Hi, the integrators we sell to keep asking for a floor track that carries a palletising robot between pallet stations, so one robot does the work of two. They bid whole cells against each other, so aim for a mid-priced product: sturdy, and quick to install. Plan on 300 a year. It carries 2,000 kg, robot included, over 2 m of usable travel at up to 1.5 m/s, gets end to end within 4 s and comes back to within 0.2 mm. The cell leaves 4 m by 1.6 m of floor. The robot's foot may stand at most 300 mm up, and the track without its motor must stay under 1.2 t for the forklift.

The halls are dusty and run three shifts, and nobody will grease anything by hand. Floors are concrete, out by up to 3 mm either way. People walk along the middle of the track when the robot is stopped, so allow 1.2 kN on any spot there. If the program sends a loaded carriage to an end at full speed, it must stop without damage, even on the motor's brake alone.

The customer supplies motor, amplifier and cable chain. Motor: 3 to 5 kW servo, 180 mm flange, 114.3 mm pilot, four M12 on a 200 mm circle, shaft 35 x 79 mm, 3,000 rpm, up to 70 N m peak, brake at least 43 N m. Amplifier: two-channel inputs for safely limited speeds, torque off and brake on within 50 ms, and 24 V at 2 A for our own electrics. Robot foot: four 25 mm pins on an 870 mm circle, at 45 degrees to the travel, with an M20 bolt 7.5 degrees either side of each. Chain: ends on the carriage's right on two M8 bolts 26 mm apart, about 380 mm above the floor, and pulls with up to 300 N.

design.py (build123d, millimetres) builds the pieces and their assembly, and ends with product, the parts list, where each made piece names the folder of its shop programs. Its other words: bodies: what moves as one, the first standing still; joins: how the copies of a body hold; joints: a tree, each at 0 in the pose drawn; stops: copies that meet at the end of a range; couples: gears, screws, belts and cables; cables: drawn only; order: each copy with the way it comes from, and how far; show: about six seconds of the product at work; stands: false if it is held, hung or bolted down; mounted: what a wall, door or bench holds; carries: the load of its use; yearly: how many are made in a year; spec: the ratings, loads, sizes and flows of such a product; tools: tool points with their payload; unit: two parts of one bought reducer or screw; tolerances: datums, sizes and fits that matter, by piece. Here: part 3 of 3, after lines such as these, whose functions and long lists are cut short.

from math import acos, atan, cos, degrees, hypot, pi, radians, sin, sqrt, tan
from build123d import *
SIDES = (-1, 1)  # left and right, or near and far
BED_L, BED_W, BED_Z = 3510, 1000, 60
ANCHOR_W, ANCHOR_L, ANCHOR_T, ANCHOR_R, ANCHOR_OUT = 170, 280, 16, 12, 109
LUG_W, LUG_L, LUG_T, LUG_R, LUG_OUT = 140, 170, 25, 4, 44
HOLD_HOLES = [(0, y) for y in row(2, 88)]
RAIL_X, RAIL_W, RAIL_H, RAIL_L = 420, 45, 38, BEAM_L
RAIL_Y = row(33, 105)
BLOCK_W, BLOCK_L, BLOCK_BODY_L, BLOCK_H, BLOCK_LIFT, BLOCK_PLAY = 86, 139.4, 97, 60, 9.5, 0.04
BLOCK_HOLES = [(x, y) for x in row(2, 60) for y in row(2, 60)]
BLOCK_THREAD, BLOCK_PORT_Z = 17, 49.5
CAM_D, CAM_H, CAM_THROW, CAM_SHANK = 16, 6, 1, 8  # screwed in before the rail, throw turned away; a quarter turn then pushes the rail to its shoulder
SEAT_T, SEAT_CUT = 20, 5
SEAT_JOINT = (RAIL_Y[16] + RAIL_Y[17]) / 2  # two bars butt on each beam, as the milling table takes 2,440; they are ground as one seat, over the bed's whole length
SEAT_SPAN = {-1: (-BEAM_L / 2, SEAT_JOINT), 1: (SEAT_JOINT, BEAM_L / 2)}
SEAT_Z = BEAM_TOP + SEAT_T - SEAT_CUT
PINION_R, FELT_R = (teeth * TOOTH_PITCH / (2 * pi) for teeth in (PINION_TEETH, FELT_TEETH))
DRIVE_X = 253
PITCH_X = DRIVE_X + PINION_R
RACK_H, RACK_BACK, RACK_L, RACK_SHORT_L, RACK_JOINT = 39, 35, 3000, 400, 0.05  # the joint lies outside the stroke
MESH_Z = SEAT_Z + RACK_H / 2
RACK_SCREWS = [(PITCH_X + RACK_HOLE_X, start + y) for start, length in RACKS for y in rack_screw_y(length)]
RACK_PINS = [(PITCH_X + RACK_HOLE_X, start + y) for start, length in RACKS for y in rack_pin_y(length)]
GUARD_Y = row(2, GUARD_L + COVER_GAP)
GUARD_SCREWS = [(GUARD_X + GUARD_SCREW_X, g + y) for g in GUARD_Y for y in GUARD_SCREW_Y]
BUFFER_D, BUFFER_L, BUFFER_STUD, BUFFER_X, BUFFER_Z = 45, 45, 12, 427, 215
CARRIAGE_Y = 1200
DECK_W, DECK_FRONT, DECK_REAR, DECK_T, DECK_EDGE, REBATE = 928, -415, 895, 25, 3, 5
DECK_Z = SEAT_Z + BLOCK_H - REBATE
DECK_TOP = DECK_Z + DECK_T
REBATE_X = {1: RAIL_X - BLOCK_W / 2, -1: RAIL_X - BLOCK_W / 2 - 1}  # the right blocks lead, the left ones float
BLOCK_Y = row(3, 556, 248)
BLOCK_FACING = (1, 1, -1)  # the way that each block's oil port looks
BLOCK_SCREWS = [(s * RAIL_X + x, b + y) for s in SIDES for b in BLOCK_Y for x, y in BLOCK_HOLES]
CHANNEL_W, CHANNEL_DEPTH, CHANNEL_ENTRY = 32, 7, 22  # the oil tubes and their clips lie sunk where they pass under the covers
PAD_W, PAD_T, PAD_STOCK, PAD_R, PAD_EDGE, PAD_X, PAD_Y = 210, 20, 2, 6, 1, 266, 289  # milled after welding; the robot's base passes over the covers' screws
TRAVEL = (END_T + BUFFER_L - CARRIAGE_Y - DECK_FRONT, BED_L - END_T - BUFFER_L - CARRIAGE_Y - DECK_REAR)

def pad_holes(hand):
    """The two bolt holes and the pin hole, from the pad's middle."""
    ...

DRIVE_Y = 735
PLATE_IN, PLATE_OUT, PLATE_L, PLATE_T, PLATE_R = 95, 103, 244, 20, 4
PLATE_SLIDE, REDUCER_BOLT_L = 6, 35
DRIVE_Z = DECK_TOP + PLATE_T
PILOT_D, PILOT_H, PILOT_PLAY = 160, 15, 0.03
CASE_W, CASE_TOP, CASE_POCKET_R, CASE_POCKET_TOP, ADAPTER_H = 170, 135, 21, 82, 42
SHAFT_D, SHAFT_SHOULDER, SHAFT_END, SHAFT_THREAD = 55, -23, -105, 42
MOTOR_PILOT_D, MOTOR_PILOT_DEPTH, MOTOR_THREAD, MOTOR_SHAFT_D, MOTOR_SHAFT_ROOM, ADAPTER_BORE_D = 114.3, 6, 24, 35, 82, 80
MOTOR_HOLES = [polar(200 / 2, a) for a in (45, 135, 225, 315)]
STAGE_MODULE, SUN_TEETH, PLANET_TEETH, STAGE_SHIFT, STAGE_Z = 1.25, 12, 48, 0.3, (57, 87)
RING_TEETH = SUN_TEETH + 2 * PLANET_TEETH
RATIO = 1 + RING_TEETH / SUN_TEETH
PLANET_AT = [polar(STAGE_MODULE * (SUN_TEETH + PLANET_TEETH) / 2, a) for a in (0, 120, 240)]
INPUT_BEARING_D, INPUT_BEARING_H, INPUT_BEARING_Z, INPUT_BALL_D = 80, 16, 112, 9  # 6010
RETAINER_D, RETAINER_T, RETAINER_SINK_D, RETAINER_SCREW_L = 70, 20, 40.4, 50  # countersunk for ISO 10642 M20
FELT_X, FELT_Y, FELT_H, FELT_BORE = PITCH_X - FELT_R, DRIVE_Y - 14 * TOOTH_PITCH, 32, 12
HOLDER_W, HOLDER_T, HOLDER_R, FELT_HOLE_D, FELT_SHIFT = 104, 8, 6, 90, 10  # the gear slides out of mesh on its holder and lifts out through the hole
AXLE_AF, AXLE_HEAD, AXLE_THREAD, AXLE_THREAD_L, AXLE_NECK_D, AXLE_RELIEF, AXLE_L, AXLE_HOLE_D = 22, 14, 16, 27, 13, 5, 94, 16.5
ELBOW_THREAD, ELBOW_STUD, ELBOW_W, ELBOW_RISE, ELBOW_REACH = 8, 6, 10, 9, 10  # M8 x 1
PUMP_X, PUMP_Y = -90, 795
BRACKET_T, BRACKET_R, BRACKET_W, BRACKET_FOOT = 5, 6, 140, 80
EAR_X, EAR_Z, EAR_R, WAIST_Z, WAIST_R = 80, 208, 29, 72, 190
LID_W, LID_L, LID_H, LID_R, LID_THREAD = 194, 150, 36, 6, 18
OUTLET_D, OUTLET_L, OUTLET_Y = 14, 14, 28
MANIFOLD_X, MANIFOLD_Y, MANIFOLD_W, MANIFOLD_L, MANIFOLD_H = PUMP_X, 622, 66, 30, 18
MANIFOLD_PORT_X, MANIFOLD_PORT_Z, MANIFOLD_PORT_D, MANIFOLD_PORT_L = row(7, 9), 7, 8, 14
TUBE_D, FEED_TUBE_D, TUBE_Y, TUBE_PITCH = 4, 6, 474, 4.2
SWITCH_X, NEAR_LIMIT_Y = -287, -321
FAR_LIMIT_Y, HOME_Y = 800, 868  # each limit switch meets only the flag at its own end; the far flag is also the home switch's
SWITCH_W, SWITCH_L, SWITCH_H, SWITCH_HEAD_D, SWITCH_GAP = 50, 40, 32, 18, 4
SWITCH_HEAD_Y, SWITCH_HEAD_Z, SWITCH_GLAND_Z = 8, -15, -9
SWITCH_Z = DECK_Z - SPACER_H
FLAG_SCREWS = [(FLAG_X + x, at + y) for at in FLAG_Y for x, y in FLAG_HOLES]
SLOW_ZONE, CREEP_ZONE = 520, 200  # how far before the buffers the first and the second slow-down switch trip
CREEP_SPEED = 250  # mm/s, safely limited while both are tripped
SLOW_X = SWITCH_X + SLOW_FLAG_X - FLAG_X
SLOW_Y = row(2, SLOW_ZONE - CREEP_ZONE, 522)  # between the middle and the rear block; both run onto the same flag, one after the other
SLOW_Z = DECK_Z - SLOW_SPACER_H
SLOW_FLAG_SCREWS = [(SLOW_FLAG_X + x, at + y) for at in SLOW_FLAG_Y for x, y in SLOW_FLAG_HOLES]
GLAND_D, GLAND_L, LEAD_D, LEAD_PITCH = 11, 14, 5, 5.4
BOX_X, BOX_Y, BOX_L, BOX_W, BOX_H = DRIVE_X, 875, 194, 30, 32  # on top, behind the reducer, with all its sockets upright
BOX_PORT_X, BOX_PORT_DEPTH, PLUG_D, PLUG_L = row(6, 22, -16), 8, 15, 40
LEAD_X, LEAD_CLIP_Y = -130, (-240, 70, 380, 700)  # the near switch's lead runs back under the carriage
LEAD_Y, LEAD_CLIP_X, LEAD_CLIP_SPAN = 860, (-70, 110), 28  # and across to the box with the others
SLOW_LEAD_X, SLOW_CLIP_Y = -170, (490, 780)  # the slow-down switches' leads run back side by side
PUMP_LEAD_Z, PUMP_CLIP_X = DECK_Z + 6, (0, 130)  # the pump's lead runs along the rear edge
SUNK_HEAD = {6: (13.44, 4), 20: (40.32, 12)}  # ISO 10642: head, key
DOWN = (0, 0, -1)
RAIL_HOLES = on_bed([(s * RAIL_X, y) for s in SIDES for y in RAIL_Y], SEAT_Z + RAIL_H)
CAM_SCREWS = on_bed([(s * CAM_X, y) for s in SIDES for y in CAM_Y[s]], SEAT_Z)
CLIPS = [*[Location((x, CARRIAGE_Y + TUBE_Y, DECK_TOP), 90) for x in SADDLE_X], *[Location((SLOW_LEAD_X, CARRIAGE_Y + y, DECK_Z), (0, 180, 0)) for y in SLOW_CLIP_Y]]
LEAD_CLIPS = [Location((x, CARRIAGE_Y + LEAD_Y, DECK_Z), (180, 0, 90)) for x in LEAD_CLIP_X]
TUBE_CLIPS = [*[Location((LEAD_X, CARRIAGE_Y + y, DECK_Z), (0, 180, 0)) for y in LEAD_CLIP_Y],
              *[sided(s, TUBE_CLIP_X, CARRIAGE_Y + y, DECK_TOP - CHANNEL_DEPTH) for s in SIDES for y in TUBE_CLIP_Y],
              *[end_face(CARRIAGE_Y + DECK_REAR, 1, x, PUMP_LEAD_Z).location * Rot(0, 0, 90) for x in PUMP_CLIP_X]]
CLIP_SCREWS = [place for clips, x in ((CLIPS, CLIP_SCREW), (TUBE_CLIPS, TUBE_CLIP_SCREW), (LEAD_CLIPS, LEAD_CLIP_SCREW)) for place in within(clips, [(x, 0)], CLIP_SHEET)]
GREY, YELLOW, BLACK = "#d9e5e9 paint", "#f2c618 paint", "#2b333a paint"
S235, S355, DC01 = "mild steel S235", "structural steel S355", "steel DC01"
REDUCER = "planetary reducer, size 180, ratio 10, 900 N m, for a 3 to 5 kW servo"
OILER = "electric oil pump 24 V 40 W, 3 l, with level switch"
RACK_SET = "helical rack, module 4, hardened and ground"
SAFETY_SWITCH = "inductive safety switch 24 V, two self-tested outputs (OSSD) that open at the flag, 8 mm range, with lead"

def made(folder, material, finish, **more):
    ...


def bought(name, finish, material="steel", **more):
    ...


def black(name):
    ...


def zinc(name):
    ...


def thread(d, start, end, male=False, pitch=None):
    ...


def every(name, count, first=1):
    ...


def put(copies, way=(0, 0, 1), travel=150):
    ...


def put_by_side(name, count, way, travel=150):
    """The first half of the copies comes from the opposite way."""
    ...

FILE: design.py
def seat_tolerances(side, end):
    """The rail's land and shoulder keep their place on the bed: one grinding makes the four bars one plane with parallel edges."""
    y, floor = sum(SEAT_SPAN[end]) / 2, SEAT_T - SEAT_CUT
    land, shoulder = [side * RAIL_W / 3, y, floor], [side * RAIL_W / 2, y, floor + SEAT_CUT / 2]
    rack = [[PITCH_X + RACK_BACK - RAIL_X, *shoulder[1:]]] * (side > 0)
    return {"general": "ISO 2768-mK", "datums": [land, shoulder], "features": [{"at": at, "place": 0.02, "ra": 0.8} for at in (land, shoulder, *rack)]}


def line(d, finish, *points):
    """A tube or lead on the carriage: (x, y from the robot's axis, z, heading)."""
    return {"d": d, "finish": finish, "through": [["carriage", [x, CARRIAGE_Y + y, z], list(way)] for x, y, z, way in points]}


RIGHT, LEFT, REAR, FRONT, UP = (1, 0, 0), (-1, 0, 0), (0, 1, 0), (0, -1, 0), (0, 0, 1)


def oil_tube(port, side, lane, block=None):
    """From a port of the distributor, across the carriage and along the channel to a block, or to the felt gear."""
    x, y, z, bend = MANIFOLD_X + MANIFOLD_PORT_X[port], TUBE_Y + lane * TUBE_PITCH, DECK_TOP + TUBE_D / 2 + 0.2, 4 * TUBE_D
    across = (side, 0, 0)
    points = [(x, MANIFOLD_Y - MANIFOLD_L / 2 - MANIFOLD_PORT_L, DECK_TOP + MANIFOLD_PORT_Z, FRONT), (x, y + 3 * bend, z, FRONT), (x, y + bend, z, FRONT), (x + side * bend, y, z, across)]
    if block is None:
        points += [(FELT_X - 130, y, z, across), (FELT_X - ELBOW_REACH, FELT_Y, DECK_TOP + HOLDER_T + AXLE_HEAD + ELBOW_RISE, across)]
    else:
        way, sunk = -BLOCK_FACING[block], z - CHANNEL_DEPTH
        along, port_y, edge = (0, way, 0), BLOCK_Y[block] - way * (BLOCK_L / 2 + ELBOW_RISE), side * (RAIL_X - TUBE_PITCH * (block == 0))
        points += [(side * (RAIL_X - CHANNEL_ENTRY - CHANNEL_W / 2), y, z, across), (edge - side * bend, y, sunk + 2, (side, 0, -0.3)), (edge, y + way * bend, sunk, along)]
        if block == 0:
            points += [(edge, port_y + 150, sunk, along), (side * RAIL_X, port_y + 60, sunk, along)]
        points += [(side * RAIL_X, port_y - way * bend, sunk, along), (side * RAIL_X, port_y, SEAT_Z + BLOCK_PORT_Z + ELBOW_REACH, DOWN)]
    return line(TUBE_D, "#b98a2a plastic", *points)


def feed_tube():
    x, y, z, bend = PUMP_X - LID_W / 2 - OUTLET_L, PUMP_Y + BRACKET_T + OUTLET_Y, DECK_TOP + MANIFOLD_PORT_Z, 4 * FEED_TUBE_D
    return line(FEED_TUBE_D, "#8a7548 plastic", (x, y, DECK_TOP + EAR_Z, LEFT), (x - bend, y, DECK_TOP + EAR_Z - bend, DOWN), (x - bend, y, z + bend, DOWN), (x - bend, y - bend, z, FRONT),
                (x - bend, MANIFOLD_Y + bend, z, FRONT), (x, MANIFOLD_Y, z, RIGHT), (MANIFOLD_X - MANIFOLD_W / 2 - MANIFOLD_PORT_L, MANIFOLD_Y, z, RIGHT))


LEAD_BEND, LEAD_Z = 3.2 * LEAD_D, DECK_Z - LEAD_D / 2 - 0.2


def to_plug(port):
    """Up behind the carriage's rear edge and over into a plug."""
    x, y, top = BOX_X + BOX_PORT_X[port], BOX_Y + 2 * LEAD_BEND, DECK_TOP + BOX_H + PLUG_L
    return (x, y, DECK_TOP, UP), (x, y, top, UP), (x, y - LEAD_BEND, top + LEAD_BEND, FRONT), (x, BOX_Y, top, DOWN)


def lead_lane(port):
    return LEAD_Y + (3 - port) * LEAD_PITCH


def switch_lead(port, y, *way, switch_x=SWITCH_X, switch_z=SWITCH_Z):
    """From a switch's gland by that way to its lane along the rear, and through the clips to the box."""
    x, lane, edge = BOX_X + BOX_PORT_X[port], lead_lane(port), BOX_Y + LEAD_BEND
    return line(LEAD_D, "black rubber", (switch_x + SWITCH_W / 2 + GLAND_L, y - SWITCH_HEAD_Y, switch_z + SWITCH_GLAND_Z, RIGHT), *way,
                (LEAD_CLIP_X[0] - LEAD_BEND, lane, LEAD_Z, RIGHT), (x - LEAD_BEND, lane, LEAD_Z, RIGHT), (x, edge, LEAD_Z - 2, REAR), *to_plug(port))


def rearward():
    """The near switch's spare loop, then back through the clips."""
    return ((-178, DECK_FRONT + 28, SWITCH_Z - 10, RIGHT), (LEAD_X, DECK_FRONT + 85, SWITCH_Z + 8, (0, 1, 0.4)),
            (LEAD_X, LEAD_CLIP_Y[0] - 15, LEAD_Z, REAR), (LEAD_X, LEAD_Y - 50, LEAD_Z, REAR))


def slow_down_lead(port, y, side):
    """Up to the plate, back through the clips on that side, and round into its lane."""
    x, lane, bend = SLOW_LEAD_X + side * LEAD_PITCH / 2, lead_lane(port), 2 * LEAD_BEND
    return switch_lead(port, y, (x, y + 2 * bend, LEAD_Z, REAR), (x, lane - bend, LEAD_Z, REAR), (x + bend, lane, LEAD_Z, RIGHT), switch_x=SLOW_X, switch_z=SLOW_Z)


def pump_lead():
    back, high, edge = PUMP_Y + BRACKET_T + LID_L + GLAND_L, DECK_TOP + EAR_Z, DECK_REAR + LEAD_D / 2 + 0.2
    return line(LEAD_D, "black rubber", (PUMP_X, back, high, REAR), (PUMP_X, back + LEAD_BEND, high - LEAD_BEND, DOWN), (PUMP_X, back + LEAD_BEND, DECK_TOP + 50, DOWN),
                (PUMP_CLIP_X[0] - 15, edge, PUMP_LEAD_Z, RIGHT), (BOX_X + BOX_PORT_X[0] - 25, edge, PUMP_LEAD_Z, RIGHT), *to_plug(0))


DRIVE_AT = [DRIVE_X, CARRIAGE_Y + DRIVE_Y, DRIVE_Z]
PINION_BODY = ["Reducer shaft-1", *every("Output bearing cone", 2), "Pinion-1", "Pinion key-1", "Pinion retainer-1", "Pinion bolt, thread lock-1"]
INPUT_BODY = ["Reducer input-1", "Input bearing inner ring-1"]
REDUCER_CASE = ["Reducer flange-1", "Reducer case-1", "Motor adapter-1", *every("Output bearing cup", 2), "Input bearing outer ring-1", "Shaft seal-1"]
PUMP_PARTS = ["Pump head-1", "Pump tank-1", "Pump button-1", "Pump gauge-1"]
PADS = [*every("Left pad", 2), *every("Right pad", 2)]
MEMBERS = [*every("Cross member", 3), *every("End member", 2), *every("Middle member", 4)]
BEAMS = ["Left beam-1", "Right beam-1"]
SEATS = ["Near rail seat-1", "Far rail seat-1", "Near rack seat-1", "Far rack seat-1"]
ON_CARRIAGE = {"Guide block": 6, "Carriage plate": 1, "Block screw": 24, "Reducer plate": 1, "Plate washer": 6, "Plate screw": 6, "Adjusting block": 1, "Adjusting block screw": 2,
               "Mesh screw": 2, "Mesh nut": 2, "Reducer bolt": 4, "Pinion guard": 1, "Pinion guard screw": 2, "Felt axle": 1, "Felt shim": 1, "Felt washer": 1, "Felt clip": 1,
               "Pump bracket": 1, "Bracket screw": 2, "Pump screw": 2, "Oil distributor": 1, "Distributor screw": 2, "Oil elbow": 7, "Saddle clip": len(CLIPS), "Tube clip": len(TUBE_CLIPS),
               "Lead clip": len(LEAD_CLIPS), "Clip screw": len(CLIP_SCREWS), "Striker": 4, "Striker screw": 8, "Felt holder": 1, "Holder screw": 2, "Axle nut, thread lock": 1,
               "Outrigger arm": 1, "Outrigger gusset": 2, "Chain tray": 1, "Chain hood": 1, "Outrigger screw": 2, "Chain bolt": 2, "Divider screw, thread lock": 1,
               "Home switch": 1, "Limit switch": 2, "Switch screw": 6, "Switch spacer": 3, "Junction box": 1, "Box screw": 2, "Plug": len(BOX_PORT_X),
               "Slow-down switch": 2, "Slow-down spacer": 2, "Slow-down switch screw": 4}
SOFT_MARGIN = 35  # from each software limit to the buffers
(NEAR_END, FAR_END), (NEAR_CREEP, FAR_CREEP) = ([end - s * margin for s, end in zip(SIDES, TRAVEL)] for margin in (SOFT_MARGIN, CREEP_ZONE))
CREEP_SECONDS = round(1.6 * (CREEP_ZONE - SOFT_MARGIN) / CREEP_SPEED, 1)  # from rest to rest

product = {
    "name": "Robot linear track (seventh axis), bare axis for the robot maker's servo",
    "yearly": 300,
    "pieces": {
        "Left beam": made("left_beam", S355, GREY),
        "Right beam": made("right_beam", S355, GREY),
        "Cross member": made("cross_member", S235, GREY),
        "End member": made("end_member", S235, GREY),
        "Middle member": made("middle_member", S235, GREY),
        "End flange": made("end_flange", S355, GREY),
        "Near rail seat": made("near_rail_seat", S235, "steel"),
        "Far rail seat": made("far_rail_seat", S235, "steel"),
        "Near rack seat": made("near_rack_seat", S235, "steel"),
        "Far rack seat": made("far_rack_seat", S235, "steel"),
        "Foot lug": made("foot_lug", S235, GREY, threads=[thread(20, (0, 0, LUG_T), (0, 0, 0))]),
        "Foot gusset": made("foot_gusset", S235, GREY),
        "Anchor plate": made("anchor_plate", S235, BLACK, threads=[thread(16, (x, y, ANCHOR_T), (x, y, 0)) for x, y in HOLD_HOLES]),
        "Tread plate": made("tread_plate", S235, GREY),
        "Rack guard": made("rack_guard", "aluminium 6063-T6", GREY),
        "Limit flag": made("limit_flag", S235, "zinc steel"),
        "Switch spacer": made("switch_spacer", S235, "zinc steel"),
        "End plate": made("end_plate", S355, GREY),
        "Cover tab": made("cover_tab", S235, GREY),
        "Rail cover": made("rail_cover", S235, GREY),
        "Cover joiner": made("cover_joiner", S235, GREY),
        "Carriage plate": made("carriage_plate", S355, YELLOW),
        "Striker": made("striker", S355, "blackened steel"),
        "Left pad": made("left_pad", S355, "#8f955c steel"),
        "Right pad": made("right_pad", S355, "#8f955c steel"),
        "Reducer plate": made("reducer_plate", S235, "blackened steel"),
        "Adjusting block": made("adjusting_block", S235, "blackened steel"),
        "Pinion retainer": made("pinion_retainer", "steel C45", "blackened steel"),
        "Pinion guard": made("pinion_guard", DC01, YELLOW),
        "Felt holder": made("felt_holder", S235, YELLOW),
        "Felt axle": made("felt_axle", "free-cutting steel 11SMnPb30", "blackened steel", threads=[thread(AXLE_THREAD, (0, 0, -AXLE_RELIEF), (0, 0, -AXLE_THREAD_L), male=True)]),
        "Pump bracket": made("pump_bracket", S235, YELLOW),
        "Outrigger arm": made("outrigger_arm", S355, YELLOW),
        "Outrigger gusset": made("outrigger_gusset", S235, YELLOW),
        "Chain tray": made("chain_tray", S235, YELLOW),
        "Chain hood": made("chain_hood", S235, YELLOW),
        "Slow-down flag": made("slow_down_flag", S235, "blackened steel"),
        "Slow-down spacer": made("slow_down_spacer", S235, "zinc steel"),
        "Profile rail": bought(f"profile rail size 45, HGR45 x {RAIL_L}", "#55595a steel"),
        # The oil port's PT 1/8 to M8 x 1 adapter is drawn as part of the block
        "Guide block": bought("ball guide block size 45, HGL45CA, with scrapers", "steel", grams=2080, threads=[
            *[thread(10, (x, y, BLOCK_H), (x, y, BLOCK_H - BLOCK_THREAD)) for x, y in BLOCK_HOLES],
            thread(ELBOW_THREAD, (0, BLOCK_L / 2, BLOCK_PORT_Z), (0, BLOCK_L / 2 - ELBOW_STUD - 2, BLOCK_PORT_Z), pitch=1)]),
        "Rail cap": bought("rail hole cap C12", "#2f4a3c plastic", "PA6"),
        "Cam screw": bought("eccentric cam screw M6 x 8 for profile rails", "blackened steel", threads=[thread(6, (0, 0, 0), (0, 0, -CAM_SHANK), male=True)]),
        "Short rack": bought(f"{RACK_SET}, {RACK_SHORT_L} long", "#6e6450 steel"),
        "Rack": bought(f"{RACK_SET}, {RACK_L} long", "#6e6450 steel"),
        "Pinion": bought("helical pinion for the rack, module 4, 25 teeth, left hand, 16MnCr5 case-hardened, flanks ground to quality 6, bore 55 H6 with keyway", "steel"),
        "Buffer": bought("conical polyurethane buffer 45 x 45, 92 Shore A, M10 stud", "#aab58a rubber", "rubber", threads=[thread(10, (0, 0, 0), (0, 0, -BUFFER_STUD), male=True)]),
        # The reducer is one bought unit; its case screws, clamp screw and planet needles are not drawn
        "Reducer flange": bought(REDUCER, "steel"),
        "Reducer case": bought(REDUCER, "#1b2126 paint"),
        "Motor adapter": bought(REDUCER, "#c2b384 aluminium", "aluminium", inside="aluminium",
                                threads=[thread(12, (x, y, CASE_TOP + ADAPTER_H), (x, y, CASE_TOP + ADAPTER_H - MOTOR_THREAD)) for x, y in MOTOR_HOLES]),
        "Reducer shaft": bought(REDUCER, "steel", threads=[thread(20, (0, 0, SHAFT_END), (0, 0, SHAFT_END + SHAFT_THREAD))]),
        "Reducer input": bought(REDUCER, "blackened steel"),
        "Reducer planet": bought(REDUCER, "steel"),
        "Output bearing cup": bought(REDUCER, "steel"),
        "Output bearing cone": bought(REDUCER, "steel"),
        "Input bearing outer ring": bought(REDUCER, "steel"),
        "Input bearing inner ring": bought(REDUCER, "steel"),
        "Shaft seal": bought(REDUCER, "black rubber", "rubber NBR"),
        "Pinion key": bought("parallel key DIN 6885 A 16 x 10 x 70", "steel"),
        "Felt gear": bought("felt lubricating gear, module 4, 18 teeth, left hand", "#d8cdb0 felt", "felt"),
        "Felt shim": bought("shim ring DIN 988 12 x 18 x 1", "steel"),
        "Pump head": bought(OILER, YELLOW, "aluminium", grams=2600, threads=[thread(10, (s * EAR_X, 0, 0), (s * EAR_X, LID_THREAD, 0)) for s in SIDES]),
        "Pump tank": bought(OILER, "#33200e plastic", "PA6"),
        "Pump button": bought(OILER, "black plastic", "PA6"),
        "Pump gauge": bought(OILER, "#5c5a50 steel", grams=60),
        "Oil distributor": bought("metering oil distributor, 7 ways", "aluminium", "aluminium"),
        "Oil elbow": bought("swivel elbow M8 x 1 for 4 mm oil tube", "blackened steel", threads=[thread(ELBOW_THREAD, (0, 0, 0), (0, 0, -ELBOW_STUD), male=True, pitch=1)]),
        "Saddle clip": bought("half saddle clip 22 x 5", "zinc steel"),
        "Tube clip": bought("half saddle clip 9 x 5", "zinc steel"),
        "Lead clip": bought("half saddle clip 28 x 5", "zinc steel"),
        "Home switch": bought("inductive home switch 24 V, PNP, normally open, 8 mm range, with lead", "#c9cdc8 plastic", "PBT-GF30", grams=130),
        "Limit switch": bought(SAFETY_SWITCH, "#c9cdc8 plastic", "PBT-GF30", grams=130),
        "Slow-down switch": bought(SAFETY_SWITCH, "#c9cdc8 plastic", "PBT-GF30", grams=130),
        "Junction box": bought("junction box IP67, 6 x M12 with two signals each, M23 trunk socket, 24 V 4 A", "black plastic", "PA6", grams=250,
                               threads=[thread(12, (x, 0, BOX_H), (x, 0, BOX_H - BOX_PORT_DEPTH - 2), pitch=1) for x in BOX_PORT_X]),
        "Plug": bought("M12 plug, A-coded, 4 poles", "black plastic", "PA6", threads=[thread(12, (0, 0, 0), (0, 0, -BOX_PORT_DEPTH), male=True, pitch=1)]),
        "Jack bolt": black("ISO4017 M20x120"), "Jack nut": zinc("ISO4032 M20"),
        "Hold-down stud, thread lock": zinc("ROD M16x85"), "Hold-down nut": zinc("ISO4032 M16"), "Support nut": zinc("ISO4032 M16"), "Hold-down washer": zinc("ISO7089 M16"),
        "Tread bolt": zinc("ISO4017 M8x16"), "Tread washer": zinc("ISO7089 M8"),
        "Rail screw": black("ISO4762 M12x35"), "Rack screw": black("ISO4762 M8x40"), "Rack dowel": {"bought": "ISO2338 8x50"},
        "Guard screw": zinc("ISO7380 M5x8"), "Flag screw": zinc("ISO7380 M5x8"), "End screw": black("ISO4762 M20x40"),
        "Cover top screw": zinc("ISO7380 M4x6"), "Cover side screw": zinc("ISO7380 M6x10"), "Cover washer": zinc("ISO7089 M6"),
        "Block screw": black("ISO4762 M10x25"), "Plate screw": black("ISO4762 M12x40"), "Plate washer": zinc("ISO7089 M12"),
        "Adjusting block screw": black("ISO4762 M10x40"), "Mesh screw": black("ISO4026 M10x40"), "Mesh nut": zinc("ISO4032 M10"),
        "Reducer bolt": black("ISO4017 M12x35"),
        "Pinion bolt, thread lock": bought(f"countersunk socket screw ISO 10642 M20 x {RETAINER_SCREW_L}, class 8.8", "blackened steel",
                                           threads=[thread(20, (0, 0, (20 - SUNK_HEAD[20][0]) / 2), (0, 0, -RETAINER_SCREW_L), male=True)]),
        "Pinion guard screw": zinc("ISO7380 M6x10"), "Felt washer": zinc("ISO7089 M12"), "Felt clip": {"bought": "DIN6799 9"},
        "Axle nut, thread lock": zinc("ISO4032 M16"), "Holder screw": zinc("ISO10642 M6x16"), "Striker screw": zinc("ISO10642 M6x16"),
        "Bracket screw": black("ISO4762 M10x20"), "Pump screw": black("ISO4762 M10x20"), "Distributor screw": black("ISO4762 M5x25"),
        "Clip screw": black("ISO7380 M4x6"), "Outrigger screw": black("ISO4762 M10x25"), "Chain bolt": zinc("ISO4017 M8x16"),
        "Divider screw, thread lock": black("ISO4017 M8x70"), "Switch screw": zinc("ISO4762 M5x80"),
        "Slow-down switch screw": zinc("ISO4762 M5x65"), "Slow-down flag screw": black("ISO4762 M5x50"),
        "Box screw": zinc("ISO4762 M5x40"), "Earth screw": zinc("ISO7380 M6x10"), "Earth washer": zinc("ISO7089 M6"),
    },
    "bodies": {
        "bed": BEAMS,
        "carriage": [*[copy for name, count in ON_CARRIAGE.items() for copy in every(name, count)], *PADS, *REDUCER_CASE, *PUMP_PARTS, *every("Earth washer", 2, 3), "Earth screw-2"],
        "pinion": PINION_BODY, "input": INPUT_BODY, "felt gear": ["Felt gear-1"],
        **{f"planet {k}": [f"Reducer planet-{k}"] for k in (1, 2, 3)},
    },
    "joins": [  # all welds are MAG fillets, stitched along the seats
        *[[member, beam, "weld"] for member in MEMBERS for beam in BEAMS],
        # The beams' ends are bevelled and welded through to the flanges under their fillets; the bevel is not drawn
        *[[flange, BEAMS[k % 2], "weld"] for k, flange in enumerate(every("End flange", 4))],
        *[[seat, BEAMS[k // 2], "weld"] for k, seat in enumerate(SEATS)],
        *[[lug, BEAMS[k // 5], "weld"] for k, lug in enumerate(every("Foot lug", 10))],
        *[[gusset, other, "weld"] for k, gusset in enumerate(every("Foot gusset", 20)) for other in (BEAMS[k // 10], f"Foot lug-{k // 2 + 1}")],
        *[[tab, f"End plate-{k // 2 + 1}", "weld"] for k, tab in enumerate(every("Cover tab", 4))],
        *[[pad, "Carriage plate-1", "weld"] for pad in PADS],
        *[[gusset, "Outrigger arm-1", "weld"] for gusset in every("Outrigger gusset", 2)],
        ["Chain tray-1", "Outrigger arm-1", "weld"], ["Chain hood-1", "Chain tray-1", "weld"],
        # The caps' ribs are not drawn
        *[[cap, f"Profile rail-{k // len(RAIL_Y) + 1}", "press"] for k, cap in enumerate(every("Rail cap", len(RAIL_HOLES)))],
        *[[dowel, SEATS[2 + (y > SEAT_JOINT)], "press"] for dowel, (_, y) in zip(every("Rack dowel", len(RACK_PINS)), RACK_PINS)],
        ["Felt clip-1", "Felt axle-1", "snap"],
    ],
    "joints": [
        {"name": "travel", "type": "slide", "on": "bed", "moves": "carriage", "at": [0, CARRIAGE_Y, SEAT_Z + RAIL_H], "axis": [0, 1, 0], "range": list(TRAVEL)},
        {"name": "pinion", "type": "hinge", "on": "carriage", "moves": "pinion", "at": DRIVE_AT, "axis": [0, 0, 1]},
        {"name": "input", "type": "hinge", "on": "carriage", "moves": "input", "at": [*DRIVE_AT[:2], DRIVE_Z + INPUT_BEARING_Z], "axis": [0, 0, 1]},
        {"name": "felt gear", "type": "hinge", "on": "carriage", "moves": "felt gear", "at": [FELT_X, CARRIAGE_Y + FELT_Y, MESH_Z], "axis": [0, 0, 1]},
        *[{"name": f"planet {k}", "type": "hinge", "on": "pinion", "moves": f"planet {k}", "at": [DRIVE_AT[0] + x, DRIVE_AT[1] + y, DRIVE_Z + STAGE_Z[0]], "axis": [0, 0, 1]}
          for k, (x, y) in enumerate(PLANET_AT, 1)],
    ],
    # Of the 2,070 between the buffers, 2,020 lie between the limit switches and 2,000 between the software limits.
    # Rated speeds: 1.5 m/s; safely limited (SLS, IEC 61800-5-2) to 0.8 m/s toward an end from its first slow-down switch, and to 0.25 m/s from its second.
    # Each switch trips more than a stopping distance before the buffers, for the speed allowed ahead of it, at full load and on the servo's 43 N m brake alone.
    "stops": [{"joint": "travel", "at": TRAVEL[0], "between": ["Striker-1", "Buffer-1"]}, {"joint": "travel", "at": TRAVEL[1], "between": ["Striker-3", "Buffer-3"]}],
    "couples": [
        {"follows": "pinion", "drive": "travel", "ratio": -degrees(1 / PINION_R), "between": ["Pinion-1", "Rack-1"]},
        {"follows": "felt gear", "drive": "travel", "ratio": -degrees(1 / FELT_R), "between": ["Felt gear-1", "Rack-1"]},
        {"follows": "input", "drive": "pinion", "ratio": RATIO, "between": ["Reducer input-1", "Reducer planet-1"], "unit": True},
        *[{"follows": f"planet {k}", "drive": "pinion", "ratio": -RING_TEETH / PLANET_TEETH, "between": [f"Reducer planet-{k}", "Reducer case-1"], "unit": True} for k in (1, 2, 3)],
    ],
    "tools": [{"on": "Carriage plate-1", "at": [0, CARRIAGE_Y, DECK_TOP], "payload_kg": 2000}],  # robot included; it stands on the four pads
    "carries": [{"on": PADS, "newtons": 20000}],
    # 380 V three-phase: from the amplifier in the robot's cabinet straight to the buyer's servo, with its 24 V brake and its encoder; none of these is fitted.
    # 24 V, 2 A, fused in the cabinet: through the buyer's chain and the outrigger, and on beside the servo's cables to the M23 socket of the junction box.
    #   Port 1: oil pump, 1.7 A, from an output, and its level switch, to an input. Port 2: home switch, 10 mA, to an input.
    #   Ports 3 and 6: far and near limit switch, 30 mA each, to two-channel safe inputs; either stops the axis, and only the way back is then free.
    #   Ports 4 and 5: rear and front slow-down switch, 30 mA each, to the amplifier's two-channel SLS inputs. Rear open: 0.8 m/s toward the far end; front open: 0.8 m/s
    #   toward the near end; both open: 0.25 m/s. A broken lead counts as open. Any speed over the limit cuts the torque and drops the brake within 50 ms.
    # Earth: bed and carriage each have a screw with two washers, on masked bare steel, for the lug of the buyer's earth wire.
    # Oil: pump, 6 mm tube, distributor, 4 mm tubes to the six blocks and the felt gear.
    "cables": [
        pump_lead(),
        switch_lead(1, HOME_Y, (LEAD_X - 20, lead_lane(1), LEAD_Z, RIGHT)),
        switch_lead(2, FAR_LIMIT_Y, (LEAD_X - 20, lead_lane(2), LEAD_Z, RIGHT)),
        slow_down_lead(3, SLOW_Y[1], -1), slow_down_lead(4, SLOW_Y[0], 1),
        switch_lead(5, NEAR_LIMIT_Y, *rearward()),
        feed_tube(),
        oil_tube(0, -1, 1, 2), oil_tube(1, -1, 0, 1), oil_tube(2, -1, -1, 0),
        oil_tube(3, 1, -1.5, 0), oil_tube(4, 1, -0.5, 1), oil_tube(5, 1, 0.5, 2), oil_tube(6, 1, 1.5),
    ],
    # Bed and carriage are welded, stress-relieved at 600 C for 2 h, blasted, milled and painted, and the bed's seats are ground, before anything is screwed to them. Tubes and leads go in before the covers.
    "order": [
        {"group": "bed", "steps": [
            put("Left beam-1"), put(MEMBERS, RIGHT), put("Right beam-1", RIGHT), *put_by_side("End flange", 4, REAR),
            put(every("Foot lug", 10), DOWN), *put_by_side("Foot gusset", 20, RIGHT), put(SEATS[::2]), put(SEATS[1::2])]},
        put(every("Anchor plate", 10)), put(every("Hold-down stud, thread lock", 20)), put(every("Support nut", 20)), put("@bed", travel=300),
        put(every("Jack nut", 10)), put(every("Jack bolt", 10)), put(every("Hold-down washer", 20)), put(every("Hold-down nut", 20)),
        put(every("Tread plate", 4)), put(every("Tread washer", 16)), put(every("Tread bolt", 16)),
        put(every("Cam screw", len(CAM_SCREWS))), put(every("Profile rail", 2)), put(every("Rail screw", len(RAIL_HOLES))), put(every("Rail cap", len(RAIL_HOLES))),
        put("Short rack-1"), put("Rack-1"), put(every("Rack screw", len(RACK_SCREWS))), put(every("Rack dowel", len(RACK_PINS))),
        put(every("Rack guard", len(GUARD_Y))), put(every("Guard screw", len(GUARD_SCREWS))), put(every("Limit flag", 2)), put(every("Flag screw", len(FLAG_SCREWS))),
        put(every("Slow-down flag", 2)), put(every("Slow-down flag screw", len(SLOW_FLAG_SCREWS))),
        put("Earth washer-1", RIGHT, 20), put("Earth washer-2", RIGHT, 20), put("Earth screw-1", RIGHT, 20),
        put(every("Guide block", 6), FRONT, 2200),
        put(["Oil elbow-1", "Oil elbow-2", "Oil elbow-4", "Oil elbow-5"], REAR, 30), put(["Oil elbow-3", "Oil elbow-6"], FRONT, 30),
        {"group": "carriage", "steps": [
            put("Carriage plate-1"), put(PADS), *put_by_side("Striker", 4, REAR, 30), *put_by_side("Striker screw", 8, REAR, 30), put([*every("Switch spacer", 3), *every("Slow-down spacer", 2)], DOWN),
            put(["Home switch-1", *every("Limit switch", 2), *every("Slow-down switch", 2), "Pinion guard-1", *every("Saddle clip", 2, 3), *every("Tube clip", 4), *every("Lead clip", 2)], DOWN),
            put([*every("Switch screw", 6), *every("Slow-down switch screw", 4), *every("Pinion guard screw", 2), *every("Clip screw", 6, 3), *every("Clip screw", 2, 19)], DOWN)]},
        put("@carriage", travel=300), put(every("Block screw", len(BLOCK_SCREWS))),
        {"group": "drive", "steps": [
            put([*REDUCER_CASE, *PINION_BODY[:3], *INPUT_BODY, *every("Reducer planet", 3)]), put("Reducer plate-1", DOWN),
            *[{"put": [f"Reducer bolt-{k}" for k in pair], "path": [[0, 0, REDUCER_BOLT_L + 2], [40 * s, 0, 0]]} for s, pair in zip(SIDES, ((2, 3), (1, 4)))],
            put("Pinion key-1", RIGHT, 30), put("Pinion-1", DOWN), put("Pinion retainer-1", DOWN), put("Pinion bolt, thread lock-1", DOWN)]},
        {"put": ["@drive"], "path": [[-10, 0, 0], [0, 0, 300]]},
        put(every("Plate washer", 6), travel=250), put(every("Plate screw", 6), travel=250),
        put("Adjusting block-1", travel=250), put(every("Adjusting block screw", 2), travel=250), put(every("Mesh screw", 2), LEFT, 60), put(every("Mesh nut", 2), LEFT, 30),
        {"group": "felt unit", "steps": [
            put("Felt holder-1"), put("Felt axle-1"), put("Axle nut, thread lock-1", DOWN), put("Felt shim-1", DOWN), put("Felt gear-1", DOWN),
            put("Felt washer-1", DOWN), put("Felt clip-1", LEFT, 40), put("Oil elbow-7")]},
        {"put": ["@felt unit"], "path": [[-FELT_SHIFT, 0, 0], [0, 0, 300]]}, put(every("Holder screw", 2), travel=250),
        put("Pump bracket-1"), put(every("Bracket screw", 2), travel=300), put(PUMP_PARTS, REAR), put(every("Pump screw", 2), FRONT, 40),
        put("Oil distributor-1"), put(every("Distributor screw", 2)), put([*every("Saddle clip", 2), *every("Tube clip", 8, 5)]), put([*every("Clip screw", 2), *every("Clip screw", 8, 9)]),
        put("Junction box-1"), put(every("Box screw", 2)), put(every("Plug", len(BOX_PORT_X))), put(every("Tube clip", 2, 13), REAR, 30), put(every("Clip screw", 2, 17), REAR, 30),
        put("Earth washer-3"), put("Earth washer-4"), put("Earth screw-2"),
        {"group": "outrigger", "steps": [
            put("Outrigger arm-1"), put(every("Outrigger gusset", 2), DOWN), put("Chain tray-1", DOWN), put("Chain hood-1"), put(every("Chain bolt", 2)), put("Divider screw, thread lock-1", DOWN)]},
        put("@outrigger", travel=250), put(every("Outrigger screw", 2), travel=250),
        *[step for k, way in ((1, FRONT), (2, REAR)) for step in (
            {"group": f"end {k}", "steps": [put(f"End plate-{k}"), put(every("Cover tab", 2, 2 * k - 1)), put(every("Buffer", 2, 2 * k - 1), [-v for v in way], 60)]},
            put(f"@end {k}", way), put(every("End screw", 4, 4 * k - 3), way, 60))],
        *[step for k, way in ((1, LEFT), (2, RIGHT)) for step in (
            {"group": f"cover {k}", "steps": [put(every("Rail cover", 2, 2 * k - 1)), put(f"Cover joiner-{k}", DOWN),
                                              put([f"Cover top screw-{8 * k - 8 + n}" for n in ((1, 2, 7, 8) if k == 1 else (3, 4, 5, 6))], travel=30)]},
            {"put": [f"@cover {k}"], "path": [[0, 0, 50], [200 * way[0], 0, 0]]},
            put([f"Cover top screw-{8 * k - 8 + n}" for n in ((3, 4, 5, 6) if k == 1 else (1, 2, 7, 8))], travel=30),
            put(every("Cover washer", 10, 10 * k - 9), way, 20), put(every("Cover side screw", 10, 10 * k - 9), way, 20))],
    ],
    "show": [{"move": {"travel": to}, "seconds": seconds} for to, seconds in (
        (NEAR_CREEP, 1.1), (NEAR_END, CREEP_SECONDS), (NEAR_CREEP, CREEP_SECONDS), (FAR_CREEP, 2.6), (FAR_END, CREEP_SECONDS))],
    "tolerances": {  # size 45 blocks bear 0.14 of height between the rails: 0.04 goes to the bed, 0.06 to the carriage
        "Reducer plate": {"general": "ISO 2768-mK", "datums": [[PILOT_D / 2 + 5, 0, PLATE_T], [0, 0, PLATE_T / 2]], "features": [{"at": [0, 0, PLATE_T / 2], "size": "H7", "ra": 1.6}]},
        **{copy[:-2]: seat_tolerances(SIDES[k // 2], SIDES[k % 2]) for k, copy in enumerate(SEATS)},
        "Carriage plate": {"general": "ISO 2768-mK", "datums": [[RAIL_X, BLOCK_Y[1], REBATE], [REBATE_X[1], BLOCK_Y[1], REBATE / 2]],
                           "features": [{"at": [-RAIL_X, BLOCK_Y[1], REBATE], "place": 0.06, "ra": 1.6}]},
        **{name: {"general": "ISO 2768-mK", "datums": [[0, 0, PAD_T]],
                  "features": [{"at": [0, 0, PAD_T], "place": 0.05, "ra": 1.6}, {"at": [*pad_holes(hand)[-1], PAD_T / 2], "size": "H7", "ra": 1.6}]}
           for name, hand in zip(("Left pad", "Right pad"), SIDES)}},
    "stands": False, "mounted": every("Anchor plate", 10),
    "spec": {"grams": 1000000, "size": [None, BED_L + 40, None], "volts": 24, "mates": [["Motor adapter-1", "PCD 200"]],
             "loads": [{"joint": "pinion", "newton_metres": 700}]},  # 700 N m: the peak of a 5 kW servo; 162 N m speeds the full load up
}
